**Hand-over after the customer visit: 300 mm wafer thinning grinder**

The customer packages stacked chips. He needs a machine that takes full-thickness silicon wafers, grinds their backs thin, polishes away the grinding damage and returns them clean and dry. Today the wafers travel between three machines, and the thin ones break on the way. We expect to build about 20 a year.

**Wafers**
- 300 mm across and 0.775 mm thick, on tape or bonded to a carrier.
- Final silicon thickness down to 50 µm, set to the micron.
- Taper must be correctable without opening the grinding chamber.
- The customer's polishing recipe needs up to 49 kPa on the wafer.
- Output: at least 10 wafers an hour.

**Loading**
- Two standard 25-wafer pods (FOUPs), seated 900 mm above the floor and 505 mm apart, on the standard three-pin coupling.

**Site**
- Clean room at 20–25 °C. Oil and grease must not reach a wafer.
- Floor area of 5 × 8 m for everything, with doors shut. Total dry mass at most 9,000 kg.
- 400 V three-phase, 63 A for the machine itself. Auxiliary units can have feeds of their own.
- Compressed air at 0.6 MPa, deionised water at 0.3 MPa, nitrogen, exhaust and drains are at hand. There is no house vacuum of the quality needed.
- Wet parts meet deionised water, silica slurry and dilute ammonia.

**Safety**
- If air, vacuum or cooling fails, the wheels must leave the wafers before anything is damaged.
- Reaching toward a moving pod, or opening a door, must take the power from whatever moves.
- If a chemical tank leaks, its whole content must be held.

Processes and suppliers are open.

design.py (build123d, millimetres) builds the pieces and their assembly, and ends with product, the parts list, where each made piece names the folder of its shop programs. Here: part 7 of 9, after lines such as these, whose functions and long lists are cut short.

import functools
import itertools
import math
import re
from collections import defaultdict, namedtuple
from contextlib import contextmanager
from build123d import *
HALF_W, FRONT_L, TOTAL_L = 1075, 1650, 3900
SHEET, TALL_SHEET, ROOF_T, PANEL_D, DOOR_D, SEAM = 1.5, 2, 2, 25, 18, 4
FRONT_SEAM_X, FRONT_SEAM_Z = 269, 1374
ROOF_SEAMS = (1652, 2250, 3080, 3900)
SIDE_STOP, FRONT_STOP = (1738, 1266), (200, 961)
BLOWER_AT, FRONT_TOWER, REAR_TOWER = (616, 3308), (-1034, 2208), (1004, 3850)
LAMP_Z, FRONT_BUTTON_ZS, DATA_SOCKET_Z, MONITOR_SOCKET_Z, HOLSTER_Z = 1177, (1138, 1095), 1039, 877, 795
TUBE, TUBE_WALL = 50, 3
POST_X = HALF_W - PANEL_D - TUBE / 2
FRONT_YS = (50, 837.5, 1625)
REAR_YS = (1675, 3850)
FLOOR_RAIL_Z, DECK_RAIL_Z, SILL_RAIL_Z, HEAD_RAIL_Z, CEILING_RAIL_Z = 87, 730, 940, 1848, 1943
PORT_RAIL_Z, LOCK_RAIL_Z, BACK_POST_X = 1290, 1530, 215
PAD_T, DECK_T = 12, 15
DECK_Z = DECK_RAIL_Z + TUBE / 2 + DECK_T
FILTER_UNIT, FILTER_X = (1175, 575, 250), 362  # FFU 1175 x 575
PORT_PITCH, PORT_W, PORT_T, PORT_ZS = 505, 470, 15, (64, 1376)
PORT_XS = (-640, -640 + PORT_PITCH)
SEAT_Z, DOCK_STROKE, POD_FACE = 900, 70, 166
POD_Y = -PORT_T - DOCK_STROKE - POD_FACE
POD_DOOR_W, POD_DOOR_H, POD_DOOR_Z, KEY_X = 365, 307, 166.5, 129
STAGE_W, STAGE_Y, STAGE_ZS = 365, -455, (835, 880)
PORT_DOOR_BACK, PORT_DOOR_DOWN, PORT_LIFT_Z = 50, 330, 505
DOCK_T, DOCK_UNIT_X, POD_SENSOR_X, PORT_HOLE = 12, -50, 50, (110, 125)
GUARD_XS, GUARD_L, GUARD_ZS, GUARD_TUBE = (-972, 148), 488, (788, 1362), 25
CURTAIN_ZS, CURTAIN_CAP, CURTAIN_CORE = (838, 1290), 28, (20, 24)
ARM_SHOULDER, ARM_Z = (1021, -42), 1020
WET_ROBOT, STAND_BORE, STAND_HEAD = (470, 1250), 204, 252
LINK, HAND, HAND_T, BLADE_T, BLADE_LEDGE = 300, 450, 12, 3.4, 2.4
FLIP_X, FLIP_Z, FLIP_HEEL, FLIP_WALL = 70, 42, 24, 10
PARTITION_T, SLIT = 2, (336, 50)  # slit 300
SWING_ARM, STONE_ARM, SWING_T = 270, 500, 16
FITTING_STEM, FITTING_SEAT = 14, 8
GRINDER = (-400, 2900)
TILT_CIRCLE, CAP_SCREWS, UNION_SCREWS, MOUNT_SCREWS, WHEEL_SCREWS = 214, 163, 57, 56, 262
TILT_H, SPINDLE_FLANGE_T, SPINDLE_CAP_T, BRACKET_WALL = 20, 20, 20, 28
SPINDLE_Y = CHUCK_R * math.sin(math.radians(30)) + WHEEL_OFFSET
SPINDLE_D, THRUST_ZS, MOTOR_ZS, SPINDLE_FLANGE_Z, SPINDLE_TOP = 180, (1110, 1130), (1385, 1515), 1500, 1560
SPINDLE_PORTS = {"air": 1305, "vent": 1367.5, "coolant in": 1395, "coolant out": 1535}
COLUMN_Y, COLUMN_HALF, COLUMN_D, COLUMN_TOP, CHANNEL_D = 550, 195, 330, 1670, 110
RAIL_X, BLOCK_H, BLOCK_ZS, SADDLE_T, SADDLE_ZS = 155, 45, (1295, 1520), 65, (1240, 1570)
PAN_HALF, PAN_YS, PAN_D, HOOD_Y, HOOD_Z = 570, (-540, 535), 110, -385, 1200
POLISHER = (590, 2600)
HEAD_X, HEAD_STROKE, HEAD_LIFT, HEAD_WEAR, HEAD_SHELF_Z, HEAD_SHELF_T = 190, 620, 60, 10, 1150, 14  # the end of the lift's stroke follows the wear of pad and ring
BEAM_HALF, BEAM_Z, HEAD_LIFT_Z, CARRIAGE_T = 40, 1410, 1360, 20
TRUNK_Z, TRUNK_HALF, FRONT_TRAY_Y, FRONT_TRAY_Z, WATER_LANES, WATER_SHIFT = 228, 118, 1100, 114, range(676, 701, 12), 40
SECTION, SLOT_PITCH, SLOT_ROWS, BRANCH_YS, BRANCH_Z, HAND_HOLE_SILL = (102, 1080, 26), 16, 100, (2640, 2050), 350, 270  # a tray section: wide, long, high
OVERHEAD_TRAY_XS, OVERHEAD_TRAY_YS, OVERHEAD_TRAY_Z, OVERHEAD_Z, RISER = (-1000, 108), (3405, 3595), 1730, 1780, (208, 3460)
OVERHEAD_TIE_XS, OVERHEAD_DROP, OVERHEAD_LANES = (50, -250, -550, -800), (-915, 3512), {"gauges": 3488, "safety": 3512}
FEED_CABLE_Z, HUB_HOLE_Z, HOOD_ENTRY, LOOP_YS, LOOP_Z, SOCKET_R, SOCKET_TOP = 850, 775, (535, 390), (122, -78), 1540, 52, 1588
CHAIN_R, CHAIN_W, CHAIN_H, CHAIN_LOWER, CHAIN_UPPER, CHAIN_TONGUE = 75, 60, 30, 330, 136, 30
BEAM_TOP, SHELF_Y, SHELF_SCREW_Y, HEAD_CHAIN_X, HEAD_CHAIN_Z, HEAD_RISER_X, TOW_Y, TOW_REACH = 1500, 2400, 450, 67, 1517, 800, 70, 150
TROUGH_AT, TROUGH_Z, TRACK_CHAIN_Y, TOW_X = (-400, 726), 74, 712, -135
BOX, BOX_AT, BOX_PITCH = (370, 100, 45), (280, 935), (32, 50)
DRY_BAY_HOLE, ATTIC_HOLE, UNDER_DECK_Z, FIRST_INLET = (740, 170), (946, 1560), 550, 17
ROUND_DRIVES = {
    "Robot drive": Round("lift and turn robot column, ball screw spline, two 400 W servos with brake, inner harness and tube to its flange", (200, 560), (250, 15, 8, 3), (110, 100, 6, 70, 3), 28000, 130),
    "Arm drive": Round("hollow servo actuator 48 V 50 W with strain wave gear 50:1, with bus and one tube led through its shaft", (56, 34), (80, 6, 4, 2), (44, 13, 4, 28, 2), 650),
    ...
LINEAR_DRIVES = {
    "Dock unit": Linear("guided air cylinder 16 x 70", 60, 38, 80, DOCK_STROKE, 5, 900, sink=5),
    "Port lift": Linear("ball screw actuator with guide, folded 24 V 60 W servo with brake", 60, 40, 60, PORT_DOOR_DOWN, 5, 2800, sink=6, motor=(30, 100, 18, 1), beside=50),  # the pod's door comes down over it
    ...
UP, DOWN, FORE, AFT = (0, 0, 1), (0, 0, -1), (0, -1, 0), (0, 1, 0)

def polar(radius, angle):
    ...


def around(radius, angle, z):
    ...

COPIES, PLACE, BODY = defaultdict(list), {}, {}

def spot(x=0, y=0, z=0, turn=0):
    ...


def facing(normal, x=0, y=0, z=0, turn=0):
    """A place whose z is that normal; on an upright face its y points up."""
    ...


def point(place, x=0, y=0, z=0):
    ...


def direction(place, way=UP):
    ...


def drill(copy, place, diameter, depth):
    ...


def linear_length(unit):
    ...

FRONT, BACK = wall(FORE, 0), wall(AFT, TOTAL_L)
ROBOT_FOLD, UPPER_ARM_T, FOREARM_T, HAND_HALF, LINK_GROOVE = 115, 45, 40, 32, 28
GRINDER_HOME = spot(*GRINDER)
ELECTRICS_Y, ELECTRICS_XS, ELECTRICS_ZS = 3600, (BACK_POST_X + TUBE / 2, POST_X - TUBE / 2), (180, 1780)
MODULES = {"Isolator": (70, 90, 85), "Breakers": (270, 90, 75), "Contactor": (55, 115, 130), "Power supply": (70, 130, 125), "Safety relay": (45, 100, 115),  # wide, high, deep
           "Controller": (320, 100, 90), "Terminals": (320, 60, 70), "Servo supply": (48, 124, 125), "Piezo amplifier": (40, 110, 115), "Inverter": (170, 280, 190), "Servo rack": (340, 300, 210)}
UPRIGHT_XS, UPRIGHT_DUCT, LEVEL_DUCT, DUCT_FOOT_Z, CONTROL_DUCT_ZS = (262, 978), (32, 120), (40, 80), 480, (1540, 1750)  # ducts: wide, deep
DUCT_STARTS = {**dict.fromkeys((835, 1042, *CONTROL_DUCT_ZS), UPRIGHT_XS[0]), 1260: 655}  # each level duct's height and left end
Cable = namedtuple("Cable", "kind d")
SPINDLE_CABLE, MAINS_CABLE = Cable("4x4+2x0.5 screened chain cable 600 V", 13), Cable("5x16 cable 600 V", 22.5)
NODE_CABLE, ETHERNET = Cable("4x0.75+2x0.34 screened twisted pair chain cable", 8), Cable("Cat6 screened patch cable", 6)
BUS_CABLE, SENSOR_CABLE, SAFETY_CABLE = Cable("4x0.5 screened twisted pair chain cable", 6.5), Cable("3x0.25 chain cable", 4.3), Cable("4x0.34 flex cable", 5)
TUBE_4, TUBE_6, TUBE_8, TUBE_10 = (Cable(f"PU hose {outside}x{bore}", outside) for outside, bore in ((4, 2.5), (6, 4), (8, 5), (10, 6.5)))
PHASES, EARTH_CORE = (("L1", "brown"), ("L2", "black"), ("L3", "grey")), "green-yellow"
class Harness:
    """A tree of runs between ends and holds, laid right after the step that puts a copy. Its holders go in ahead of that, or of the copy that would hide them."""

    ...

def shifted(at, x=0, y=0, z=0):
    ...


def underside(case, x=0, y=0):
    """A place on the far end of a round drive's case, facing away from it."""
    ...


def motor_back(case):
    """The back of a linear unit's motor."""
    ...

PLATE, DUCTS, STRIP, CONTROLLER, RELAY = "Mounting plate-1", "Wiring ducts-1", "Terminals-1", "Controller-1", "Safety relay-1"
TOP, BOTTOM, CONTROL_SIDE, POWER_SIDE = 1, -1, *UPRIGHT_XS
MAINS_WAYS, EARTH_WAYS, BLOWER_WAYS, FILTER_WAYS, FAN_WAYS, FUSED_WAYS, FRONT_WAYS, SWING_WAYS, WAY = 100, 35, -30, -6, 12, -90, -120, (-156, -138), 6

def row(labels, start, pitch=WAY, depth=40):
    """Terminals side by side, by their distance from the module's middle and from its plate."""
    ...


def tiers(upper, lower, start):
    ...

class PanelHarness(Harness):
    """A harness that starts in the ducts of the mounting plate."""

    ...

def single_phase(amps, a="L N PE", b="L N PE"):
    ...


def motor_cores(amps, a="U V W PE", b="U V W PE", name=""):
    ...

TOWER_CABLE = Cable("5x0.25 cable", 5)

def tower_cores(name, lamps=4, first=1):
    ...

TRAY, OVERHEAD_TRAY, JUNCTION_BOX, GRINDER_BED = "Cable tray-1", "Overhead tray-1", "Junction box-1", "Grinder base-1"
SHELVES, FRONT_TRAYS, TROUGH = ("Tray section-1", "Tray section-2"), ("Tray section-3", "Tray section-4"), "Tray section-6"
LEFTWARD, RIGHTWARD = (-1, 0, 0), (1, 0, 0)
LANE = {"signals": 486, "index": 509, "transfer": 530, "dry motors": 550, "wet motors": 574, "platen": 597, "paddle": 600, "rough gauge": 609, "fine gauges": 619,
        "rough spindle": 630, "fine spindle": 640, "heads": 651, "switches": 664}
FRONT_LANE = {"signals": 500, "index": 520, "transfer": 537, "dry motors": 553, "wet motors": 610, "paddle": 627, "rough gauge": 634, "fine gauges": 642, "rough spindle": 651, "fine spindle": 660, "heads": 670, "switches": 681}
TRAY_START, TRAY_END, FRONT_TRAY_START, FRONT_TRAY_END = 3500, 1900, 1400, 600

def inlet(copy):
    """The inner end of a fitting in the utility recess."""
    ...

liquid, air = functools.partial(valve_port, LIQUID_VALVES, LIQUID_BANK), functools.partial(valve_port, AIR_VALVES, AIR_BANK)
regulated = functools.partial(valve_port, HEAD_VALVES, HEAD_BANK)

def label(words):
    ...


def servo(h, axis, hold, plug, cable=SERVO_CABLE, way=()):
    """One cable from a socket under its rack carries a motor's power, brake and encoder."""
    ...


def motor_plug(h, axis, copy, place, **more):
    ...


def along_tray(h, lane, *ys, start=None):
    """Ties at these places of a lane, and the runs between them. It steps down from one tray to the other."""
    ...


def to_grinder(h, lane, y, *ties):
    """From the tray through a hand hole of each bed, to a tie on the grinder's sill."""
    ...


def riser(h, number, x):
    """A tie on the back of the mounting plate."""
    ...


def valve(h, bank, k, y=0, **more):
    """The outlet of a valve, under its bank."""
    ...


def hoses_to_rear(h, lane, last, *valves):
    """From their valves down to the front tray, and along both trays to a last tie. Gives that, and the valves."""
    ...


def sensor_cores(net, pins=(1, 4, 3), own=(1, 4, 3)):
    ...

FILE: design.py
def spindle_lines(number, name):
    """Power, bearing air and the tilt actuators' leads cross to the saddle in one hanging loop."""
    h, net, home = PanelHarness(name.capitalize() + " spindle", DUCTS), name.upper(), PLACE[f"Spindle housing-{number}"]
    x, z = h.edge(f"Inverter-{number}", BOTTOM)
    pins = row("U V W PE T1 T2", -30, 12, 115)
    h.end("inverter", f"Inverter-{number}", "ferrule", (x, ELECTRICS_Y + 115, z), DOWN, pins={pin: [x + u, ELECTRICS_Y + depth, z] for pin, (u, depth) in pins.items()})
    way_out, low, high = h.grommet(PLATE, (x, ELECTRICS_Y - 2.5, z - 100), FORE, FORE), riser(h, 3, x), riser(h, 4, x)
    h.run("inverter", way_out, (x, ELECTRICS_Y - 95, z - 100), (x, ELECTRICS_Y - 95, z + 30), low, high)
    from_valves, (air_valve,) = hoses_to_rear(h, name + " spindle", 3300, ("air", number))
    h.run(from_valves, (x + 45, ELECTRICS_Y - 40, TRUNK_Z + 150), riser(h, 1, x + 45), riser(h, 2, x + 45), (x + 45, ELECTRICS_Y - 22, z), low)
    flank, y, _ = point(PLACE[f"Column-{number}"], COLUMN_HALF)
    fixed = h.base(f"Column-{number}", (flank, y + LOOP_YS[0], LOOP_Z), RIGHTWARD, DOWN)
    moving = h.base(f"Saddle-{number}", (flank, y + LOOP_YS[1], LOOP_Z), RIGHTWARD, UP)
    lane, level = y + LOOP_YS[0] - 12, OVERHEAD_TRAY_Z - 20 - 40 * (number == 1)
    hung = [h.tie(OVERHEAD_TRAY, (u, lane, OVERHEAD_TRAY_Z - 2), DOWN, LEFTWARD) for u in OVERHEAD_TIE_XS[: 2 * (number - 1)]]
    h.run(high, (x, lane, level), *hung, (flank + 18, lane, level), fixed)
    h.run(fixed, 520, *[(flank + 18, y + v, LOOP_Z - 205) for v in LOOP_YS], moving, cover="spiral")
    amplifier = h.socket("amplifier", "Piezo amplifier-1", "pluggable 3.81 18", TOP, 20 * number - 30, 68, 90, keyed=f"coding pin {number}", fitted_in_place=True)
    tilt_out = h.duct_exit(CONTROL_SIDE + 80 + 45 * number, max(DUCT_STARTS))
    h.ducted(amplifier, tilt_out)
    u = h.ports[tilt_out][0]
    h.run(tilt_out, (u, ELECTRICS_Y - 70, level + 35), (u - 130, ELECTRICS_Y - 70, level + 10), *([] if hung else [(flank + 18, lane - 15, level + 10)]), hung[0] if hung else fixed)
    socket = point(home, SOCKET_R, 0, SOCKET_TOP)
    toward = (Vector(flank + 18, y + LOOP_YS[1], 0) - Vector(*socket[:2], 0)).normalized()
    h.run(moving, (flank + 18, y + LOOP_YS[1], SOCKET_TOP + 55), h.end("motor", f"Spindle stator-{number}", "M23 8", socket, UP, exit=toward))
    sensing = [(f"{net} PTC{k}", f"T{k}", pin, f"{colour} 0.5 mm2", 0.01) for k, (pin, colour) in enumerate((("C", "white"), ("D", "violet")), 1)]
    h.cable(SPINDLE_CABLE, "inverter", "motor", motor_cores(12, b="1 4 3 2", name=net) + sensing)
    ring = lambda turn, z, r=SPINDLE_D / 2: point(home, *around(r, turn, z))
    collar = h.base(f"Spindle housing-{number}", ring(0, SPINDLE_FLANGE_Z + 20, SPINDLE_D / 2 + 14), UP, FORE)
    h.run(moving, (flank + 18, y + LOOP_YS[1], LOOP_Z + 60), ring(30, SPINDLE_TOP, 150), collar)
    level = SPINDLE_FLANGE_Z - TILT_H / 2
    ways = {90: [ring(50, level + 60, 160), ring(55, level, 140)], 330: [ring(-25, level + 50, 150)], 210: [ring(-50, level + 45, 105), ring(-100, level + 45, 105), ring(-140, level + 45, 150)]}
    for k, (turn, way) in enumerate(ways.items()):
        actuator, out = f"Tilt actuator-{3 * number - 2 + (90, 210, 330).index(turn)}", (0, *polar(1, turn))
        at, out = (point(PLACE[actuator], 12.5, 0, TILT_H / 2), RIGHTWARD) if turn == 90 else (ring(turn, level, TILT_CIRCLE / 2 + 12.5), (*out[1:], 0))
        h.run(moving if turn == 90 else collar, *way, h.end(f"tilt{k + 1}", actuator, "lead", at, out))
        cores = ("+150V", "red"), ("RETURN", "black"), ("SUPPLY+", "brown"), ("SUPPLY-", "blue"), ("BRIDGE+", "white"), ("BRIDGE-", "green")
        h.cable(Cable("6x0.14 screened chain cable 300 V", 4.5), amplifier, f"tilt{k + 1}", [(f"{net} TILT{k + 1} {core}", str(6 * k + n), str(n), colour, 0.03) for n, (core, colour) in enumerate(cores, 1)])
    side = h.base(f"Spindle bracket-{number}", point(home, 165, COLUMN_Y - SPINDLE_Y - BLOCK_H - SADDLE_T - BRACKET_WALL, SPINDLE_FLANGE_Z - 90), FORE, DOWN)
    port = h.fitting("bearing", f"Spindle housing-{number}", ring(-90, SPINDLE_PORTS["air"] + 2), FORE)
    h.run(moving, (flank + 18, y + LOOP_YS[1], LOOP_Z + 50), point(home, 170, 85, LOOP_Z + 50), side, ring(10, SPINDLE_PORTS["air"], 170), ring(-45, SPINDLE_PORTS["air"], 170), ring(-90, SPINDLE_PORTS["air"], 185), port)
    h.cable(TUBE_8, air_valve, port)


def gauge_lines(number, name):
    """Leads, fibre and lifting air enter through the rear hood, so that the front hood comes off freely."""
    rough = number == 1
    lane = "rough gauge" if rough else "fine gauges"
    h, (x, y, _) = PanelHarness(lane.capitalize(), "@optical gauge"), point(GRINDER_HOME, HOOD_ENTRY[0] * (3 - 2 * number), HOOD_ENTRY[1])
    from_valves, valves = hoses_to_rear(h, lane, 3300, *[("air", k) for k in ((0,) if rough else (14, 15))])
    u = 345 if rough else 490
    risers = [riser(h, k, u) for k in ((1, 2) if rough else (1, 2, 3, 4))]
    h.run(from_valves, (u, ELECTRICS_Y - 60, TRUNK_Z + 130), *risers)
    hood = h.grommet("Rear hood-1", (x, y, HOOD_Z), UP, DOWN, FORE, 2)
    face = BOTTOM if rough else TOP
    way_out = h.duct_exit(CONTROL_SIDE + (50 if rough else 215), CONTROL_DUCT_ZS[not rough])
    amplifier = h.terminals("gauge_card", CONTROLLER, face, row("1 2 3 4", 20))
    h.ducted(amplifier, way_out)
    if rough:
        h.run(way_out, (CONTROL_SIDE + 50, y + 130, CONTROL_DUCT_ZS[0] - 30), (x, y, HOOD_Z + 130), hood)
        h.run(risers[-1], (u - 30, ELECTRICS_Y - 60, HOOD_Z + 80), (x, y + 20, HOOD_Z + 100), hood)
    else:
        first, last = (h.tie(OVERHEAD_TRAY, (at, OVERHEAD_LANES["gauges"], OVERHEAD_TRAY_Z), UP, LEFTWARD) for at in (OVERHEAD_TIE_XS[0], OVERHEAD_TIE_XS[-1]))
        h.run(way_out, (h.ports[way_out][0], OVERHEAD_LANES["gauges"], OVERHEAD_TRAY_Z + 18), first)
        h.run(risers[-1], (u, OVERHEAD_LANES["gauges"] - 10, OVERHEAD_TRAY_Z), first)
        h.run(first, last, within=OVERHEAD_TRAY, cover="ties")
        flank, v, _ = point(PLACE["Column-2"], -COLUMN_HALF, 40)
        h.run(last, (OVERHEAD_DROP[0] - 10, OVERHEAD_LANES["gauges"], OVERHEAD_TRAY_Z + 10), *[h.base("Column-2", (flank, v - u, z), LEFTWARD, DOWN) for u, z in ((0, LOOP_Z + 60), (20, LOOP_Z - 110))], (x, y, HOOD_Z + 100), hood)
    head = f"Gauge head-{number}"
    h.run(hood, h.plug("gauge", head, "M8 4", PLACE[head] * Pos(30, 0, 55)))
    cores = ("+24V", "brown"), (f"{name.upper()} RIM", "white"), ("GND", "blue"), (f"{name.upper()} WAFER", "black")
    h.cable(Cable("4x0.25 screened cable", 5), amplifier, "gauge", [(core, str(k), str(k), colour, 0.05) for k, (core, colour) in enumerate(cores, 1)])
    h.run(hood, h.fitting("lift", head, point(PLACE[head], 55, 0, 55), UP))
    h.cable(TUBE_4, valves[0], "lift")
    if not rough:
        arm = PLACE["Probe arm-1"]
        on_arm = h.base("Probe arm-1", point(arm, 80, 0, 20), UP, RIGHTWARD)
        h.run(hood, (x, y - 80, HOOD_Z - 50), point(arm, -5, 60, 100), point(arm, 0, 0, 45), on_arm)
        h.run(on_arm, h.fitting("probe_lift", "Gauge cylinder case-1", point(PLACE["Gauge cylinder case-1"], -16, 0, 2.5), LEFTWARD))
        h.cable(TUBE_4, valves[1], "probe_lift")
        top = point(PLACE["Optical probe-1"], z=80)
        h.run(on_arm, 270, shifted(top, -95, 0, 50), shifted(top, z=50), h.end("probe", "Optical probe-1", "lead", top, UP))
        socket, crest = PLACE[CONTROLLER] * Pos(0, 0, MODULES["Controller"][2]), max(DUCT_STARTS) + LEVEL_DUCT[0] / 2
        u, v, z = point(socket)
        h.run(h.plug("interferometer", CONTROLLER, "LC", socket), (u, v + 95, z), (u, v + 95, crest + 10), h.base(DUCTS, (u, ELECTRICS_Y + 55, crest), UP, FORE), (u, OVERHEAD_LANES["gauges"], crest + 25), (250, OVERHEAD_LANES["gauges"], OVERHEAD_TRAY_Z + 30), first)
        h.cable(Cable("fibre", 3), "interferometer", "probe")


def head_lines(after):
    """Up the back of the plate, over to the column's top, and through a chain to each carriage."""
    h, (x, y), top = Harness("Polishing heads", after), POLISHER, BEAM_TOP + 2
    risers, under = [riser(h, k, HEAD_RISER_X) for k in (1, 2, 3)], [(HEAD_RISER_X, ELECTRICS_Y + v, 275) for v in (60, -70)]
    from_valves, valves = hoses_to_rear(h, "heads", 3300, ("regulator", 0, 25), ("regulator", 1, 25))
    h.run(from_valves, (HEAD_RISER_X - 30, ELECTRICS_Y - 70, TRUNK_Z + 130), risers[0])
    column = h.base("Polisher column-1", (x, y + 560, BEAM_TOP), UP, FORE)
    shelf = h.base(SHELVES[1], (x - 24, y + 230, top), UP, FORE)
    h.run(*risers, (HEAD_RISER_X, ELECTRICS_Y - 25, BEAM_TOP + 40), (x + 10, y + 800, BEAM_TOP + 35), column, shelf)
    for number, side in ((1, 1), (2, -1)):
        name, home = f"head {number}", PLACE[f"Tow arm-{number}"]
        plug = motor_plug(h, name + " traverse", f"Head traverse case-{number}", motor_back(f"Head traverse case-{number}"))
        h.run(column, (x + 75 * side, y + 440, BEAM_TOP + 25), (x + 75 * side, y + 370, BEAM_Z), plug)
        servo(h, name + " traverse", risers[0], plug, way=under)
        bend = point(PLACE[f"Energy chain-{number}"])[1]
        fixed = h.base(SHELVES[number - 1], (x + side * HEAD_CHAIN_X, bend - side * (CHAIN_LOWER + CHAIN_TONGUE + 15), top), UP, (0, side, 0))
        if side > 0:  # it turns back over the wall between the shelves
            turn = h.base(SHELVES[1], (x - 24, y - 280, top), UP, FORE)
            h.run(shelf, turn, within=SHELVES[1])
            h.run(turn, *[(x + u, y - 410, top + 55) for u in (-36, HEAD_CHAIN_X + 20)], fixed)
        else:
            h.run(shelf, (x - 24, y + 100, top + 10), (x - HEAD_CHAIN_X, y - 100, top + 10), fixed, within=SHELVES[1])
        moving = h.tie(f"Tow arm-{number}", point(home, HEAD_CHAIN_X, -TOW_Y - 30, HEAD_CHAIN_Z + 2 * CHAIN_R - 9), UP, (0, -side, 0))
        h.run(fixed, abs(bend - h.nodes[fixed][0].Y) + abs(bend - point(home, 0, -TOW_Y - 30)[1]) + math.pi * CHAIN_R, moving, chain=True)
        level, case = HEAD_CHAIN_Z + 2 * CHAIN_R, f"Head lift case-{number}"
        plug = motor_plug(h, name + " lift", case, motor_back(case), exit=direction(home, (0.6, -0.8, 0)))
        h.run(moving, point(home, HEAD_CHAIN_X, -190, level), point(home, 235, -190, level - 10), point(home, 235, -130, level - 15), plug)
        servo(h, name + " lift", risers[0], plug, way=under)
        down = h.base(f"Tow arm-{number}", point(home, TOW_REACH - 14, -TOW_Y - 3, BEAM_TOP), direction(home, FORE), DOWN)
        h.run(moving, point(home, HEAD_CHAIN_X + 10, -185, level), point(home, 135, -185, level - 100), down)
        case = f"Head motor case-{number}"
        for end, place in ((label(name), PLACE[case].inverse() * home * Pos(HEAD_X + 12, -12)), (f"membrane{number}", PLACE[case].inverse() * home * Pos(HEAD_X + 12, 18))):
            place = underside(case, *point(place)[:2])
            motor_plug(h, name, case, place) if end == label(name) else h.fitting(end, case, point(place), UP)
            h.run(down, 520, point(home, 140, -95, 1390), point(home, 260, -110, 1390), point(home, 250, -20, 1480), (*point(place)[:2], 1460), end)
        servo(h, name, risers[0], label(name), way=under)
        h.cable(TUBE_6, valves[number - 1], f"membrane{number}")


def node_cores(name, pins, tool_amps=1.7):
    """48 V and bus of a swing drive, and the tool motor that it feeds."""
    cores = ("+48V", "brown", 2.1), ("GND", "blue", 2.1), (name + " M+", "black", tool_amps), (name + " M-", "grey", tool_amps), (name + " CAN_H", "white 0.34 mm2", 0.05), (name + " CAN_L", "green 0.34 mm2", 0.05)
    return [(net, pin, own, colour, amps) for (net, colour, amps), pin, own in zip(cores, pins.split(), "1 2 3 4 C D".split())]


def swing_plug(h, name, number):
    return h.plug(label(name), f"Swing drive case-{number}", "M17 8", underside(f"Swing drive case-{number}", -12), keyed="coded for 48 V")


def tool_lead(number, name, arm, after):
    """The swing drive brings it up through its shaft; it runs on along the arm's top."""
    h, home, motor = Harness(name.capitalize() + " motor", after), PLACE[arm], f"Tool motor case-{number}"
    reach = point(home.inverse() * PLACE[motor])[0]
    drill(arm, home * Pos(0, 0, SWING_T), 5, SWING_T)
    bases = [h.base(arm, point(home, u, 0, SWING_T), UP, direction(home, RIGHTWARD)) for u in (70, reach - 130)]
    plug = h.plug("motor", motor, "M8 3", home * facing(LEFTWARD, reach - ROUND_DRIVES["Tool motor"].case[0] / 2, 0, SWING_T + 24), fitted_in_place=True)
    h.run(h.end("shaft", f"Swing drive output-{number}", "lead", point(home), UP), point(home, 0, 0, SWING_T + 22), *bases, plug)
    h.cable(Cable("2x0.34 PTFE cable", 3.4), "shaft", plug, [(f"{name.upper()} M{sign}", k, pin, colour, 1.7) for sign, k, pin, colour in (("+", "1", "1", "brown"), ("-", "2", "3", "blue"))])


def signal_lines(after):
    """Supply, fieldbus and monitor link of the front module, and the two swing drives of the rear."""
    h = PanelHarness("Front supply", after)
    foot, ties = h.duct_foot(CONTROL_SIDE, 40), along_tray(h, "signals", TRAY_START, 3200, 2800, TRAY_END, FRONT_TRAY_START, 1000)
    h.run(foot, (CONTROL_SIDE + 15, ELECTRICS_Y + 45, 340), (CONTROL_SIDE + 130, ELECTRICS_Y + 10, 285), ties[0])
    supply = h.terminals("supply", STRIP, TOP, tiers("24 48", "0 M", FRONT_WAYS) | row("PE", FRONT_WAYS + 2 * WAY))
    h.ducted(supply, foot)
    cores = ("+24V", "24", "1", "brown", 9), ("GND", "0", "3", "blue", 9), ("+48V", "48", "4", "black", 7), ("GND", "M", "2", "white", 7), ("PE", "PE", "5", EARTH_CORE, 0)
    h.cable(Cable("5x2.5 cable", 11), supply, box_port(h, "power", "M12 power 5"), cores)
    for name, by, u in (("fieldbus", "M12 4", 5), ("network", "M12 8", 130)):
        h.ducted(h.socket(name + "_out", CONTROLLER, "RJ45", BOTTOM, u, keyed="marked " + name), foot)
        h.cable(ETHERNET, name + "_out", box_port(h, name, by))
    for name in ("power", "fieldbus", "network"):
        h.run(ties[-1], (FRONT_LANE["signals"], 900, FRONT_TRAY_Z + 30), h.place(name)[:2] + (480,), name)
    sill, rib = to_grinder(h, "signals", BRANCH_YS[0] - 70, ties[2]), GRINDER[1] - 548
    near, far = (h.base(GRINDER_BED, (x, rib, HAND_HOLE_SILL + 100), AFT, LEFTWARD) for x in (-150, -580))
    h.run(sill, near, far)
    for number, (name, ways, tie, low) in enumerate(zip(("stone", "conditioner"), SWING_WAYS, (far, ties[1]), (HAND_HOLE_SILL + 100, 420)), 1):
        strip, plug = h.terminals(name + "_strip", STRIP, BOTTOM, tiers("+ CAN_H M+", "- CAN_L M-", ways)), swing_plug(h, name, number)
        h.ducted(strip, foot)
        h.run(tie, h.place(plug)[:2] + (low,), plug)
        h.cable(NODE_CABLE, strip, plug, node_cores(name.upper(), "+ - M+ M- CAN_H CAN_L"))


# ======== Wiring and air lines of the front module

UNDER_DECKS, PARTITION, PARTITION_X, POST_HOLE = DECK_Z - DECK_T, "Long partition-1", FRONT_SEAM_X - TUBE / 2, 24
# The junction box's two rows of ports, from left to right
BOX_PORTS = (("port 1 lift", "port 1 sensor", "port 2 lift", "port 2 sensor", "buttons", "usb", "curtain", "tower", "liquid valves", "cleaner 1 brush", "scanner"),
             ("cleaner 2 brush", "wet robot", "dry robot", "", "power", "fieldbus", "network", "monitor supply", "monitor link", "regulator", "air valves"))


def box_port(h, name, by):
    tier, names = next((tier, names) for tier, names in enumerate(BOX_PORTS) if name in names)
    at = BOX_AT[0] + BOX_PITCH[0] * (names.index(name) - len(names) // 2), BOX_AT[1] + BOX_PITCH[1] * (tier - 0.5), UNDER_DECKS - BOX[2]
    return h.plug(label(name), JUNCTION_BOX, by, facing(DOWN, *at), keyed="numbered port")


def below(h, end, drop=60, x=0, y=0):
    return shifted(h.place(end), x, y, -drop)


def bus_cores(name, amps, volts=24):
    return [(f"+{volts}V", "2", "2", "red", amps), ("GND", "3", "3", "black", amps), (name.upper() + " CAN_H", "4", "4", "white", 0.05), (name.upper() + " CAN_L", "5", "5", "blue", 0.05)]


def under_deck_base(h, x, y, along):
    return h.base("Front deck-1" if y < FRONT_YS[1] else "Wet deck-1", (x, y, UNDER_DECKS), DOWN, along)


def twin_tube(h, start, end):
    """Both chambers of a cylinder."""
    for _ in range(2):
        h.cable(TUBE_4, start, end)


def twin_valve(h, k):
    return valve(h, "air", k, pitch=8, row=AFT)


def robot_plugs(h, name, number, first):
    """The column's two motors."""
    for axis, x in ((name + " column lift", -18), (name + " column", 18)):
        servo(h, axis, first, motor_plug(h, axis, f"Robot drive case-{number}", robot_socket(number, x, 280)))
        yield label(axis)


def robot_socket(number, x, z):
    middle, radius = point(PLACE[f"Robot drive case-{number}"]), ROUND_DRIVES["Robot drive"].case[0] / 2
    return facing(AFT, middle[0] + x, middle[1] + radius, z)


def robot_bus(h, name, number):
    plug = h.plug("arm_bus", f"Robot drive case-{number}", "M12 5", robot_socket(number, 0, 320))
    h.cable(BUS_CABLE, box_port(h, name, "M12 5"), plug, bus_cores(name, 1.1 * (number + 1), 48))
    return plug


def dry_motors(after):
    """Through the partition's grommet into the trough; the robot's three cables go on through the chain."""
    h, (y, z), x = Harness("Track and dry robot", after), DRY_BAY_HOLE, sum(PORT_XS) / 2
    first, *_, last = along_tray(h, "dry motors", TRAY_START, TRAY_END, FRONT_TRAY_START, 900)
    entry, bus = h.tie(TROUGH, (0, TROUGH_AT[1], TROUGH_Z), UP, LEFTWARD), robot_bus(h, "dry robot", 1)
    wall_ = h.base(PARTITION, (PARTITION_X, y, 420), RIGHTWARD, DOWN)
    through = h.grommet(PARTITION, (PARTITION_X, y, z), RIGHTWARD, LEFTWARD, thick=PARTITION_T)
    h.run(last, (FRONT_LANE["dry motors"], y, z), through, entry)
    h.run("dry_robot", below(h, "dry_robot", 130), (PARTITION_X + 30, y + 20, 530), wall_, (PARTITION_X + 90, y, z + 110), (PARTITION_X + 100, y, z), through)
    plug = motor_plug(h, "track", "Track drive case-1", motor_back("Track drive case-1"), exit=AFT)
    beside = [h.tie(TROUGH, (u, TROUGH_AT[1] + 36, TROUGH_Z), UP, LEFTWARD) for u in (-200, -700)]
    h.run(entry, *beside, within=TROUGH)
    h.run(beside[-1], (-930, TROUGH_AT[1] + 20, 150), (h.nodes[plug][0].X, TROUGH_AT[1] - 90, 162), plug)
    servo(h, "track", first, plug)
    bend, top = point(PLACE["Energy chain-3"])[0], TROUGH_Z + CHAIN_H / 2 + 2 * CHAIN_R
    fixed = h.base(TROUGH, (bend + CHAIN_LOWER + CHAIN_TONGUE + 20, TRACK_CHAIN_Y, TROUGH_Z), UP, LEFTWARD, TROUGH)
    moving = h.tie("Tow bracket-1", (x + TOW_X, TRACK_CHAIN_Y, top + 9), DOWN, LEFTWARD)
    h.run(entry, fixed, within=TROUGH)
    h.run(fixed, h.nodes[fixed][0].X + x + TOW_X - 2 * bend + math.pi * CHAIN_R, moving, chain=True)
    for plug in (*robot_plugs(h, "dry robot", 1, first), bus):
        u, _, high = h.nodes[plug][0]
        h.run(moving, (x + TOW_X + 50, TRACK_CHAIN_Y, top + 4), (u - 25, TRACK_CHAIN_Y + 10, high + 25), (u, TRACK_CHAIN_Y - 50, high + 10), plug)


def wet_motors(after):
    h = Harness("Wet bay motors", after)
    first, turn, _, middle, last = along_tray(h, "wet motors", TRAY_START, TRAY_END, FRONT_TRAY_START, 1000, 700)
    for plug in robot_plugs(h, "wet robot", 2, first):
        h.run(turn, (h.nodes[plug][0].X + 10, 1560, 300), plug)
    for number in (1, 2):
        axis, case = f"cleaner {number} spin", f"Spin motor case-{number}"
        servo(h, axis, first, motor_plug(h, axis, case, underside(case, -28)))
    h.run(last, below(h, "cleaner_1_spin", 420), "cleaner_1_spin")
    left, far = under_deck_base(h, 100, 1080, LEFTWARD), under_deck_base(h, -440, 1020, LEFTWARD)
    h.run(middle, (FRONT_LANE["wet motors"], 880, FRONT_TRAY_Z + 30), (560, 880, 330), (480, 1080, 440), (260, 1080, UNDER_DECKS - 25), left)
    h.run(left, (-20, 1100, UNDER_DECKS - 25), (-60, 1170, 490), below(h, "cleaner_2_spin", 80), "cleaner_2_spin")
    x, y, _ = point(motor_back("Shuttle unit case-1"), z=-50)
    drill("Wet deck-1", spot(x, y, DECK_Z), 32, DECK_T)
    plug = motor_plug(h, "shuttle", "Shuttle unit case-1", facing(DOWN, x, y, DECK_Z))
    h.run(left, far, (-540, y + 15, UNDER_DECKS - 25), below(h, plug, 80, 110), below(h, plug, 80), plug)
    servo(h, "shuttle", first, plug)
    h = Harness("Wet robot bus", after)
    plug, (x, y) = robot_bus(h, "wet robot", 2), WET_ROBOT
    h.run("wet_robot", below(h, "wet_robot", 70), (x - 230, y - 130, UNDER_DECKS - 90), under_deck_base(h, x - 160, y + 40, AFT), (x - 150, y + 170, UNDER_DECKS - 20), (x, y + 220, 420), (x, y + 220, 320), plug)
    h = Harness("Paddle vacuum", after)
    start, ties = valve(h, "vacuum", 22), along_tray(h, "paddle", FRONT_TRAY_END, 900)
    h.run(start, (FRONT_LANE["paddle"] + 20, FRONT_TRAY_END - 130, FRONT_TRAY_Z + 40), ties[0])
    h.run(ties[1], (x + 100, 1000, FRONT_TRAY_Z + 40), (x + 30, y - 210, 250), h.fitting("robot", "Robot drive case-2", (x, y - ROUND_DRIVES["Robot drive"].case[0] / 2, 260), FORE))
    h.cable(TUBE_6, start, "robot")


def link_lines(name, number):
    """Each drive hands bus and vacuum on through its shaft; they run to the next one in the groove under the link."""
    drives, wet = [f"Arm drive case-{2 * number - 1 + k}" for k in range(number + 1)], number == 2
    outputs = [f"Robot drive output-{number}", *[case.replace("case", "output") for case in drives]]
    for k, link in enumerate((f"Upper arm-{number}", f"Forearm-{number}", "Flip bracket-1")[: number + 1]):
        h, home = Harness(f"{name.capitalize()} {link.split('-')[0].lower()}", drives[k]), PLACE[link]
        if k < 2:
            reach, way, levels = LINK - ROUND_DRIVES["Arm drive"].case[0] / 2, 1, (14, LINK_GROOVE - 5)
        else:
            reach, way, levels = ROUND_DRIVES["Arm drive"].case[1] - FLIP_X, -1, (FLIP_Z - 14, FLIP_Z)
        out, lead = direction(home, (-way, 0, 0)), h.end("shaft", outputs[k], "lead", point(home, 2 * way), UP, pitch=1.2, row=direction(home, AFT))
        plug = h.end("drive", drives[k], "Micro-Fit 2x2", point(home, reach, 0, levels[0]), out, row=direction(home, AFT))
        held = [h.base(link, point(home, LINK / 2, 0, PLACE[drives[k]].position.Z - home.position.Z - 6), DOWN, direction(home, RIGHTWARD))] if k < 2 else []
        h.run(lead, point(home, 2 * way, 0, levels[0]), *held, plug, cover="twisted")
        for pin, (net, _, _, colour, amps) in enumerate(bus_cores(name, 1.1 * (number + 1 - k), 48), 1):
            h.wire(net, f"shaft.{pin}", f"drive.{pin}", 0.14 if "CAN" in net else 0.25, "PTFE " + colour, amps)
        if wet:
            h.run(h.end("tube", outputs[k], "lead", point(home, -2.5 * way), UP), point(home, -2.5 * way, 0, levels[1]), *held, h.fitting("passage", drives[k], point(home, reach, 0, levels[1]), out))
            h.cable(TUBE_4, "tube", "passage")
    if not wet:
        h, home = Harness("Mapping sensor", "Presence sensor-1"), PLACE["Robot hand-1"]
        tail = -HAND_HALF - 18
        h.run(h.end("shaft", outputs[-1], "JST GH 3", point(home), UP, row=direction(home, AFT)), point(home, 0, 0, 38), point(home, tail - 28, 0, 38), point(home, tail - 28, 0, HAND_T / 2),
              h.end("sensor", "Presence sensor-1", "lead", point(home, tail, 0, HAND_T / 2), direction(home, LEFTWARD)))
        h.cable(Cable("3x0.14 cable", 2.9), "shaft", "sensor", sensor_cores("MAPPING", (1, 2, 3)))


def bank_socket(h, name, copy, normal, at, amps):
    plug = h.plug(label(name) + "_bus", copy, "M12 5", facing(normal, *at))
    h.cable(BUS_CABLE, box_port(h, name, "M12 5"), plug, bus_cores(name, amps))
    return label(name), plug


def brush_cable(h, number):
    name = f"cleaner {number} brush"
    plug = swing_plug(h, name + " drive", number + 2)
    h.cable(NODE_CABLE, box_port(h, name, "M17 8"), plug, node_cores(name.upper(), "1 2 3 4 C D"))
    return label(name), plug


def through_post(h, post, x, z):
    """In at a grommet in a corner post's back, and out of its front."""
    drill(post, facing(FORE, x, PANEL_D, z), POST_HOLE, TUBE_WALL)
    return h.grommet(post, (max(x, -POST_X - 3), PANEL_D + TUBE, z), AFT, FORE)


def wet_bay_lines(after):
    """From the junction box to the valves, the brush arms, and the operator's arm on the pillar."""
    h = Harness("Air valves", after)
    port, plug = bank_socket(h, "air valves", "Air valve bank-1", FORE, shifted(air(2), 0, -40, 20), 1.2)
    h.run(port, below(h, port, 55), (h.nodes[plug][0].X - 30, FRONT_YS[1] + 45, 620), shifted(h.place(plug), 0, -35), plug)
    h = Harness("Head regulator", after)
    port, plug = bank_socket(h, "regulator", "Head regulator-1", LEFTWARD, shifted(regulated(0), -25, 0, 35), 0.4)
    h.run(port, below(h, port, 55), (500, 1080, 620), under_deck_base(h, 640, 1110, RIGHTWARD), plug)
    h = Harness("Second brush arm", after)
    port, plug = brush_cable(h, 2)
    h.run(port, below(h, port, 70), (-20, 980, 600), (-90, 1180, UNDER_DECKS - 60), under_deck_base(h, -110, 1300, AFT), (-130, 1420, UNDER_DECKS - 30), below(h, plug, 80, 130, 20), below(h, plug, 80), plug)

    h, rail = Harness("Front bay", after), UNDER_DECKS - TUBE - 60
    first, second, third = under_deck_base(h, 430, 660, FORE), under_deck_base(h, 430, 440, FORE), under_deck_base(h, 700, 340, RIGHTWARD)
    (valves, bank), (brush, drive_) = bank_socket(h, "liquid valves", "Liquid valve bank-1", AFT, shifted(liquid(2), 0, 40, 40), 1.3), brush_cable(h, 1)
    ports = valves, brush, box_port(h, "scanner", "M12 4"), box_port(h, "monitor supply", "M12 4"), box_port(h, "monitor link", "M12 8")
    for port in ports:
        h.run(port, h.place(port)[:2] + (rail - 55 - 25 * port.startswith("monitor"),), (430, FRONT_YS[1] - 50, rail - 25), first)
    h.run(first, second, (440, 340, UNDER_DECKS - 18), third)
    h.run(second, bank)
    h.run(third, (790, 350, UNDER_DECKS - 30), below(h, drive_, 80, 0, 110), below(h, drive_, 80), drive_)
    up = h.grommet("Front deck-1", (960, 130, DECK_Z), UP, UP, AFT, DECK_T)
    h.run(third, (940, 340, UNDER_DECKS - 25), (960, 220, UNDER_DECKS - 75), (960, 130, UNDER_DECKS - 70), up)
    x, post = ARM_SHOULDER[0], "Front corner post-1"
    low, high = (through_post(h, post, x, z) for z in (MONITOR_SOCKET_Z, ARM_Z - 30))
    drill("Right pillar-1", FRONT(x, ARM_Z - 30), POST_HOLE, 3)
    h.run(up, (965, 155, MONITOR_SOCKET_Z - 30), (x, 145, MONITOR_SOCKET_Z), low, h.end("socket", "Monitor socket-1", "solder", (x, 16, MONITOR_SOCKET_Z), AFT, pitch=2.5))
    cores = ("+24V", "1", "brown", 0.3), ("SCANNER TX", "2", "white", 0.01), ("GND", "3", "blue", 0.3), ("SCANNER RX", "4", "black", 0.01)
    h.cable(Cable("4x0.34 screened cable", 5), "scanner", "socket", [(net, pin, pin, colour, amps) for net, pin, colour, amps in cores])
    h.run(up, (965, 170, ARM_Z - 70), (x - 10, 170, ARM_Z - 25), high, h.end("arm", "Arm mount-1", "lead", (x, 0, ARM_Z - 30), AFT, pitch=6))
    h.cable(MONITOR_CABLE, "monitor_supply", "arm", MONITOR_CORES)
    h.cable(ETHERNET, "monitor_link", "arm")
    for name, by, z, cable, cores in (("supply", "M12 4", -45, MONITOR_CABLE, MONITOR_CORES), ("link", "RJ45", -10, ETHERNET, ())):
        h, home = Harness("Monitor " + name, "Monitor-1"), PLACE["Monitor-1"]
        h.run(h.end("arm", "Arm head-1", "lead", point(home, 62, z, -6), RIGHTWARD), point(home, 90, z, -10), point(home, 110, z, -95), point(home, 190, z, -95), h.plug("monitor", "Monitor-1", by, home * facing(DOWN, 190, z)))
        h.cable(cable, "arm", "monitor", cores)


MONITOR_CABLE, MONITOR_CORES = Cable("2x0.75 cable", 5.5), (("+24V", "1", "1", "brown", 1.7), ("GND", "3", "3", "blue", 1.7))


def along_partition(h, sources, level, y, z):
    """From box and valves along the wet side of the partition, and through it near the front."""
    first, second = (h.base(PARTITION, (PARTITION_X, v, level), RIGHTWARD, FORE) for v in (580, 330))
    for source in sources:
        x, v, _ = h.nodes[source][0]
        h.run(source, (x, v, level), (PARTITION_X + 30, FRONT_YS[1] + 30, level) if x < PARTITION_X else (PARTITION_X + 70, FRONT_YS[1] - 50, level), first)
    through = h.grommet(PARTITION, (PARTITION_X - PARTITION_T, y, z), LEFTWARD, LEFTWARD, thick=PARTITION_T)
    h.run(first, second, (PARTITION_X + 50, y + 90, level), *[(PARTITION_X + 80, y, v) for v in ((level - 80, z) if level > z + 100 else (z,))], through)
    return through


def curtain_lead(h, x, number):
    """From the top of its bar, back through the guard's upper rail."""
    z, y = GUARD_ZS[1] - GUARD_TUBE / 2, -GUARD_L - 35
    return (x, PANEL_D + 40, z), (x, 0, z), (x, -GUARD_L, z), (x, y, z), h.end("curtain_bar", f"Curtain bracket-{number}", "screw", (x, y, CURTAIN_ZS[1] + CURTAIN_CAP), UP, pitch=1.5)


def on_port_rail(h, x, along):
    return h.base(None, (x, FRONT_YS[0], PORT_RAIL_Z + TUBE / 2), UP, along, "Port plate-1")

def dry_bay_lines(after):
    """Buttons, lamp and data socket beside the ports, the curtain's emitter, and the front tower."""
    h, x, face = Harness("Dry bay", after), FRONT_STOP[0], PARTITION_X - PARTITION_T
    ports = box_port(h, "buttons", "M12 5"), box_port(h, "usb", "USB-A"), box_port(h, "curtain", "M12 4"), box_port(h, "tower", "M12 5")
    through = along_partition(h, ports, 610, 120, 610)
    low, high = (h.base(PARTITION, (face, 120, z), LEFTWARD, UP) for z in (900, 1220))
    h.run(through, (face - 70, 120, 610), (face - 60, 120, 740), low, high)
    h.run(low, (x + 10, 115, DATA_SOCKET_Z), h.plug("data", "Data socket-1", "USB-A", facing(AFT, x, 14.5, DATA_SOCKET_Z, 90)))
    h.cable(Cable("USB cable", 4.5), "usb", "data", amps=1)
    h.run(low, h.strip("jacket", (face - 12, 100, 1040), UP))
    cores = ("+24V", "1", "brown"), ("START", "2", "white"), ("GND", "3", "blue"), ("RESET KEY", "4", "black"), ("POWER LAMP", "5", "grey")
    h.cable(Cable("5x0.34 cable", 5.5), "buttons", "jacket", [(net, pin, pin, colour, 0.05) for net, pin, colour in cores])
    for name, copy, z in (("start", "Push button-1", FRONT_BUTTON_ZS[0]), ("reset", "Push button-2", FRONT_BUTTON_ZS[1]), ("lamp", "Pilot lamp-1", LAMP_Z)):
        h.run("jacket", (face - 15, 95, z - 20), (x, 65, z), h.end(name, copy, "ferrule", (x, 14.5, z), AFT, pitch=6, row=RIGHTWARD), dressed=True)
    for net, start, end, colour in (("+24V", "jacket.1", "reset.1", "brown"), ("+24V", "reset.1", "start.1", "brown"), ("START", "jacket.2", "start.2", "white"), ("RESET KEY", "jacket.4", "reset.2", "black"),
                                    ("POWER LAMP", "jacket.5", "lamp.1", "grey"), ("GND", "jacket.3", "lamp.2", "blue")):
        h.wire(net, start, end, 0.34, colour, 0.05)
    rail = [on_port_rail(h, u, LEFTWARD) for u in (20, -420, -840)]
    h.run(high, (face - 20, 120, PORT_RAIL_Z + 50), (120, 110, PORT_RAIL_Z + 45), *rail)
    h.run(rail[-1], (GUARD_XS[0] + 50, 90, PORT_RAIL_Z + 55), *curtain_lead(h, GUARD_XS[0], 1))
    h.cable(Cable("2x0.34 cable", 4.5), "curtain", "curtain_bar", [("+24V", "1", "1", "brown", 0.1), ("GND", "3", "3", "blue", 0.1)])
    (x, z), (u, v, ceiling) = FRONT_TOWER, point(PLACE["Ceiling plate-1"] * PLACE["Ceiling plate-2"].inverse() * spot(*ATTIC_HOLE, PLACE["Ceiling plate-2"].position.Z + 3))  # both plates are alike
    post = "Front corner post-3"
    drill("Left pillar-1", FRONT(x, z), POST_HOLE, 3)
    h.run(rail[-1], (u, v - 10, PORT_RAIL_Z + 60), (u - 30, v, LOCK_RAIL_Z), h.base(post, (-POST_X, PANEL_D + TUBE, 1720), AFT, UP), h.grommet("Ceiling plate-1", (u, v, ceiling), UP, UP, AFT),
          (u - 40, v + 10, z - 90), (x, v + 30, z), through_post(h, post, x, z), h.end("lamps", "Tower foot-1", "lead", (x, 0, z), AFT))
    h.ends["tower"]["fitted_in_place"] = True
    h.cable(TOWER_CABLE, "tower", "lamps", tower_cores("FRONT"))


def port_lines(number, after):
    """All but the lift's cable pass into the cover. Door and keys come back through the plate higher up, and hang in a loop from there."""
    h, name, home = Harness(f"Load port {number}", after, "Port plate-1"), f"port {number} ", spot(PORT_XS[number - 1])
    at, plate_, (u, low) = functools.partial(point, home), f"Port plate-{number}", PORT_HOLE
    valves, ports = [twin_valve(h, 4 * number - 1 + k) for k in range(4)], [box_port(h, name + "lift", "M12 5"), box_port(h, name + "sensor", "M12 4")]
    through, top = along_partition(h, valves + ports, 470 + 45 * number, 220 - 55 * number, 160 + 40 * number), FLOOR_RAIL_Z + TUBE / 2
    passing = [h.base(None, (x, PANEL_D + TUBE, FLOOR_RAIL_Z), AFT, LEFTWARD) for x in (20, -250)] if number == 1 else []
    rail = h.base(None, at(200, FRONT_YS[0], top), UP, LEFTWARD)
    h.run(through, *passing, *[at(290, 100, top + 15)] * (number == 1), rail)
    plug = h.plug("lift", f"Port lift case-{number}", "M12 5", motor_back(f"Port lift case-{number}"))
    h.run(rail, at(u + 20, 55, low + 35), at(55, 25, 280), plug)
    h.cable(BUS_CABLE, ports[0], plug, bus_cores(name.strip(), 2.5))
    front = h.base(plate_, at(u, -PORT_T, 400), FORE, UP)
    h.run(rail, at(u, 50, low + 2), at(u, 0, low), at(u, -80, low), at(u, -70, 260), front)
    x, y, z = at(DOCK_UNIT_X, POD_Y + 95, STAGE_ZS[0] + 15)
    drill(f"Port stage-{number}", spot(x, y, z), 20, 15)
    upper = h.base(plate_, at(20, -PORT_T, 600), FORE, UP)
    h.run(front, upper, h.fitting("dock", f"Dock unit case-{number}", (x, y, z), DOWN, pitch=8, row=RIGHTWARD))
    clamp, left, right = (f"Key actuator-{3 * number - k}" for k in (2, 1, 0))
    h.run(upper, h.fitting("clamp", clamp, point(PLACE[clamp], z=26), DOWN, pitch=8, row=RIGHTWARD))
    h.run(upper, h.end("sensor", f"Presence sensor-{number + 1}", "lead", at(POD_SENSOR_X, POD_Y, SEAT_Z - DOCK_T - 18), DOWN))
    h.ends[ports[1]]["fitted_in_place"] = True
    h.cable(SENSOR_CABLE, ports[1], "sensor", sensor_cores(name.upper() + "POD"))
    back, arm = h.grommet(plate_, at(u + 20, 0, PORT_LIFT_Z + 25), AFT, AFT, thick=PORT_T), f"Port door arm-{number}"
    moving, higher = (h.base(arm, at(0, 74, z), AFT, UP) for z in (720, 930))
    h.run(front, at(u + 10, -65, PORT_LIFT_Z - 30), at(u + 20, -60, PORT_LIFT_Z + 25), back, 520, at(u + 20, 80, PORT_LIFT_Z + 20), at(u + 10, 100, 420), at(60, 100, 420), at(50, 95, 600), moving)
    h.run(moving, 520, at(0, 95, 800), at(0, 190, 790), at(0, 250, PORT_LIFT_Z + 60), at(0, 245, PORT_LIFT_Z - 10),
          h.fitting("door", f"Port retreat case-{number}", at(0, 197, PORT_LIFT_Z - 10), AFT, pitch=8, row=RIGHTWARD))
    key = lambda copy, z: point(PLACE[copy], 0, z, 26)
    h.run(moving, higher, at(20, 85, 1020), shifted(key(right, -7), y=55), h.fitting("keys", right, key(right, -7), AFT, pitch=8, row=RIGHTWARD))
    for start, end in zip(valves, ("dock", "clamp", "door", "keys")):
        twin_tube(h, start, end)
    h = Harness(f"Load port {number} keys", after, "Port plate-1")
    ends = [h.fitting(hand, copy, key(copy, 7), AFT, pitch=8, row=UP) for hand, copy in (("right", right), ("left", left))]
    h.run(ends[0], shifted(key(right, 12), y=40), h.base(arm, at(0, 38, SEAT_Z + POD_DOOR_Z - 70), UP, LEFTWARD), shifted(key(left, 12), y=40), ends[1])
    twin_tube(h, *ends)


def cleaner_air(after):
    """Cup cylinders, shutters and nitrogen nozzles."""
    def shutter_end(h, number, deck):
        case = f"Shutter unit case-{number}"
        place, low = PLACE[case], -linear_length(LINEAR_DRIVES["Shutter unit"]) / 2
        x, y, z = point(place, low - 24, 0, 80)
        drill(deck, spot(x, y, DECK_Z), 14, DECK_T)
        return (x, y, UNDER_DECKS - 50), (x, y, z), point(place, low - 24, 0, 5), h.fitting(f"shutter{number}", case, point(place, low, 0, 5), DOWN, pitch=8, row=direction(place, AFT))

    def cup_end(h, number):
        at = point(underside(f"Cup cylinder case-{number}"))
        return shifted(at, z=-55), h.fitting("cup", f"Cup cylinder case-{number}", at, DOWN, pitch=8, row=AFT)

    h, level = Harness("First cleaner air", after), UNDER_DECKS - 125
    valves, first = [twin_valve(h, k) for k in (11, 16)], under_deck_base(h, 740, 700, FORE)
    for end in valves:
        h.run(end, below(h, end, 50), (740, FRONT_YS[1] - 30, level), first)
    h.run(first, (750, 600, UNDER_DECKS - 20), (780, 540, 590), *cup_end(h, 1))
    h.run(first, (730, 570, UNDER_DECKS - 15), under_deck_base(h, 540, 560, LEFTWARD), (450, 550, UNDER_DECKS - 55), (370, 480, UNDER_DECKS - 60), *shutter_end(h, 1, "Front deck-1"))
    for start, end in zip(valves, ("shutter1", "cup")):
        twin_tube(h, start, end)
    h = Harness("Second cleaner air", after)
    valves, ties = [twin_valve(h, k) for k in (12, 13, 17)], [under_deck_base(h, x, y, LEFTWARD) for x, y in ((330, 1035), (-60, 940), (-500, 920))]
    for end in valves:
        h.run(end, below(h, end, 75), (520, 1060, level - 10), ties[0])
    h.run(ties[0], (60, 1030, UNDER_DECKS - 14), *ties[1:])
    h.run(ties[1], (-130, 925, UNDER_DECKS - 55), *shutter_end(h, 2, "Wet deck-1"))
    h.run(ties[2], (-610, 905, UNDER_DECKS - 55), *shutter_end(h, 3, "Wet deck-1"))
    h.run(ties[1], (-230, 960, UNDER_DECKS - 60), (-330, 1100, 590), *cup_end(h, 2))
    for start, end in zip(valves, ("shutter2", "shutter3", "cup")):
        twin_tube(h, start, end)
    for number, held in ((1, ()), (2, ((600, 600), (330, 1180)))):
        h, nozzle = Harness(f"Cleaner {number} nitrogen", after), f"Pipe fitting-{3 * number + 4}"
        start, end = valve(h, "vacuum", 4 * number + 4), point(PLACE[nozzle], z=-FITTING_STEM)
        ties = [h.base("Cross partition-1", (60, FRONT_YS[1] - TUBE / 2, 430), AFT, LEFTWARD)] if held else []
        way = [h.place(start)[:2] + (440,), (560, FRONT_YS[1] + 10, 440), *ties, (end[0] + 60, FRONT_YS[1] + 10, 440), (*end[:2], 470)] if held else [below(h, start, 90), (*end[:2], 560)]
        h.run(start, *way, h.fitting("nozzle", nozzle, end, DOWN))
        h.cable(TUBE_8, start, "nozzle")


def utility_lines(panel_on):
    """Air, nitrogen and vacuum from the utility recess, and the three switches above it."""
    def tube(name, size, start, way, end):
        h = Harness(name, panel_on)
        h.run(start(h), *way(h), end(h))
        h.cable(size, *h.ends)

    union = lambda copy, y=2: lambda h: h.fitting(f"end{len(h.ends) + 1}", copy, shifted(inlet(copy), y=y), LEFTWARD)
    port = lambda *which: lambda h: valve(h, *which)
    for name, copy, shut_off, out in (("Air", "Tube union-6", "Shut off valve-1", 150), ("Nitrogen", "Tube union-5", "Shut off valve-2", 90)):
        tube(name + " inlet", TUBE_10, union(copy), lambda h: [shifted(inlet(end), -out) for end in (copy, shut_off)], union(shut_off, -5.5))
    tube("Nitrogen feed", TUBE_8, union("Shut off valve-2", 5.5), lambda h: [(liquid(20)[0], *inlet("Shut off valve-2")[1:]), shifted(liquid(20, -25), z=-130)], port("vacuum", 20, -25))
    for number in (1, 2, 3, 4):  # three chucks; pads and paddle
        copy, end = f"Tube union-{number}", liquid(20 + number, -25)
        tube(f"Vacuum feed {number}", TUBE_8, union(copy), lambda h: [(end[0] - 30, *inlet(copy)[1:]), (*end[:2], 420 + 10 * number)], port("vacuum", 20 + number, -25))
    x, y, z = inlet("Tube union-7")
    tube("Regulator vacuum", TUBE_8, union("Tube union-7"), lambda h: [(x - 70, y, z), (x - 60, 640, z), h.base(None, (POST_X, 860, FLOOR_RAIL_Z + TUBE / 2), UP, AFT), (x - 40, 1090, z + 30), shifted(regulated(1, -25), z=-200)],
         port("regulator", 1, -25))
    tube("Regulator air", TUBE_6, port("air", 22), lambda h: [shifted(at, z=-70) for at in (air(22), regulated(0, -25))], port("regulator", 0, -25))
    tube("Pilot air", TUBE_6, port("air", 26, -25), lambda h: [shifted(air(26, -25), z=-55), (920, 780, 640), under_deck_base(h, 920, 600, FORE), (905, 400, 640), shifted(liquid(24, 25), y=40, z=-60)], port("vacuum", 24, 25))
    x, y, z = neck("Air reservoir-1")
    vessel_ = lambda side: lambda h: h.fitting("vessel", "Air reservoir-1", (x, y + 8 * side, z), DOWN)
    start = inlet("Shut off valve-1")
    tube("Reservoir feed", TUBE_10, union("Shut off valve-1", 5.5),
         lambda h: [(800, start[1] + 20, start[2]), (420, 250, 380), h.base(PARTITION, (PARTITION_X, 450, 300), RIGHTWARD, AFT), (PARTITION_X + 130, 640, 300), (PARTITION_X + 130, 840, 300), (x, y - 200, 150), (x, y - 8, 150)], vessel_(-1))
    tube("Valve bank feed", TUBE_10, vessel_(1), lambda h: [(x, y + 8, 150), (x + 120, y + 130, 190), (330, 1580, 560), h.base(None, (620, FRONT_YS[2], UNDER_DECKS - TUBE), DOWN, RIGHTWARD, "Wet deck-1"), (860, 1500, 600),
                                                           (975, 1200, 560), shifted(air(27), z=-130)], port("air", 27))

    h = PanelHarness("Utility switches", DUCTS)
    foot, ties = h.duct_foot(CONTROL_SIDE, 75), along_tray(h, "switches", TRAY_START, TRAY_END, FRONT_TRAY_START, 900)
    h.run(foot, (CONTROL_SIDE + 15, ELECTRICS_Y + 60, 365), (CONTROL_SIDE + 140, ELECTRICS_Y + 25, 365), (LANE["switches"] - 40, ELECTRICS_Y + 20, 300), ties[0])
    rail = h.base(None, (POST_X, 470, UNDER_DECKS - TUBE), DOWN, FORE)
    h.run(ties[-1], (FRONT_LANE["switches"] + 30, 770, FRONT_TRAY_Z + 80), (POST_X - 20, 690, 600), rail)
    for k, (net, copy) in enumerate((("AIR", "Pressure switch-1"), ("VACUUM", "Pressure switch-2"), ("COOLANT", "Flow switch-1")), 1):
        h.ducted(h.board(f"board{k}", f"J{k}", BOTTOM, 80 - 40 * k), foot)
        plug = h.plug(net.lower(), copy, "M8 4", PLACE[copy] * facing(DOWN, 0, 7, -16), exit=AFT, keyed="marked " + net.lower())
        h.run(rail, shifted(h.place(plug), -22, 45, 12), plug)
        h.cable(SENSOR_CABLE, f"board{k}", plug, sensor_cores(net, (1, 2, 3)))


def filter_unit_lines(after):
    """Under the roof rails to the attic; the second unit feeds the first."""
    h, (x, y), low = PanelHarness("Filter units", after), ATTIC_HOLE, HEAD_RAIL_Z - TUBE / 2
    strip, way_out = h.terminals("strip", STRIP, TOP, row("L N PE", FILTER_WAYS)), h.duct_exit(x - 30, max(DUCT_STARTS))
    h.ducted(strip, way_out, POWER_SIDE)
    rails = [h.base(None, (x - 50 * (v > FRONT_L + TUBE), v, low), DOWN, FORE) for v in (*ROOF_SEAMS[2:0:-1], REAR_YS[0])]
    wide, deep, _ = (size / 2 - 25 for size in FILTER_UNIT)
    socket = lambda h, name, number, *where: h.plug(name, f"Fan filter unit-{number}", "M12 power 3", PLACE[f"Fan filter unit-{number}"] * facing(*where, 137), keyed="S-coded, 630 V")
    plug, ceiling = socket(h, "unit", 2, LEFTWARD, -wide, -150), PLACE["Ceiling plate-2"].position.Z + 3
    h.run(way_out, *rails, (x, y, low - 15), h.grommet("Ceiling plate-2", (x, y, ceiling), UP, UP, FORE), (x + 20, y - 20, ceiling + 137), shifted(h.place(plug), 50), plug)
    mains = Cable("3x1.5 cable", 7.5)
    h.cable(mains, strip, plug, single_phase(1.6, b="1 3 2"))
    h = Harness("Filter unit link", after)
    h.run(*[socket(h, name, number, AFT, 300, deep) for name, number in (("out", 2), ("in", 1))])
    h.cable(mains, "out", "in", single_phase(0.8, "1 3 2", "1 3 2"))
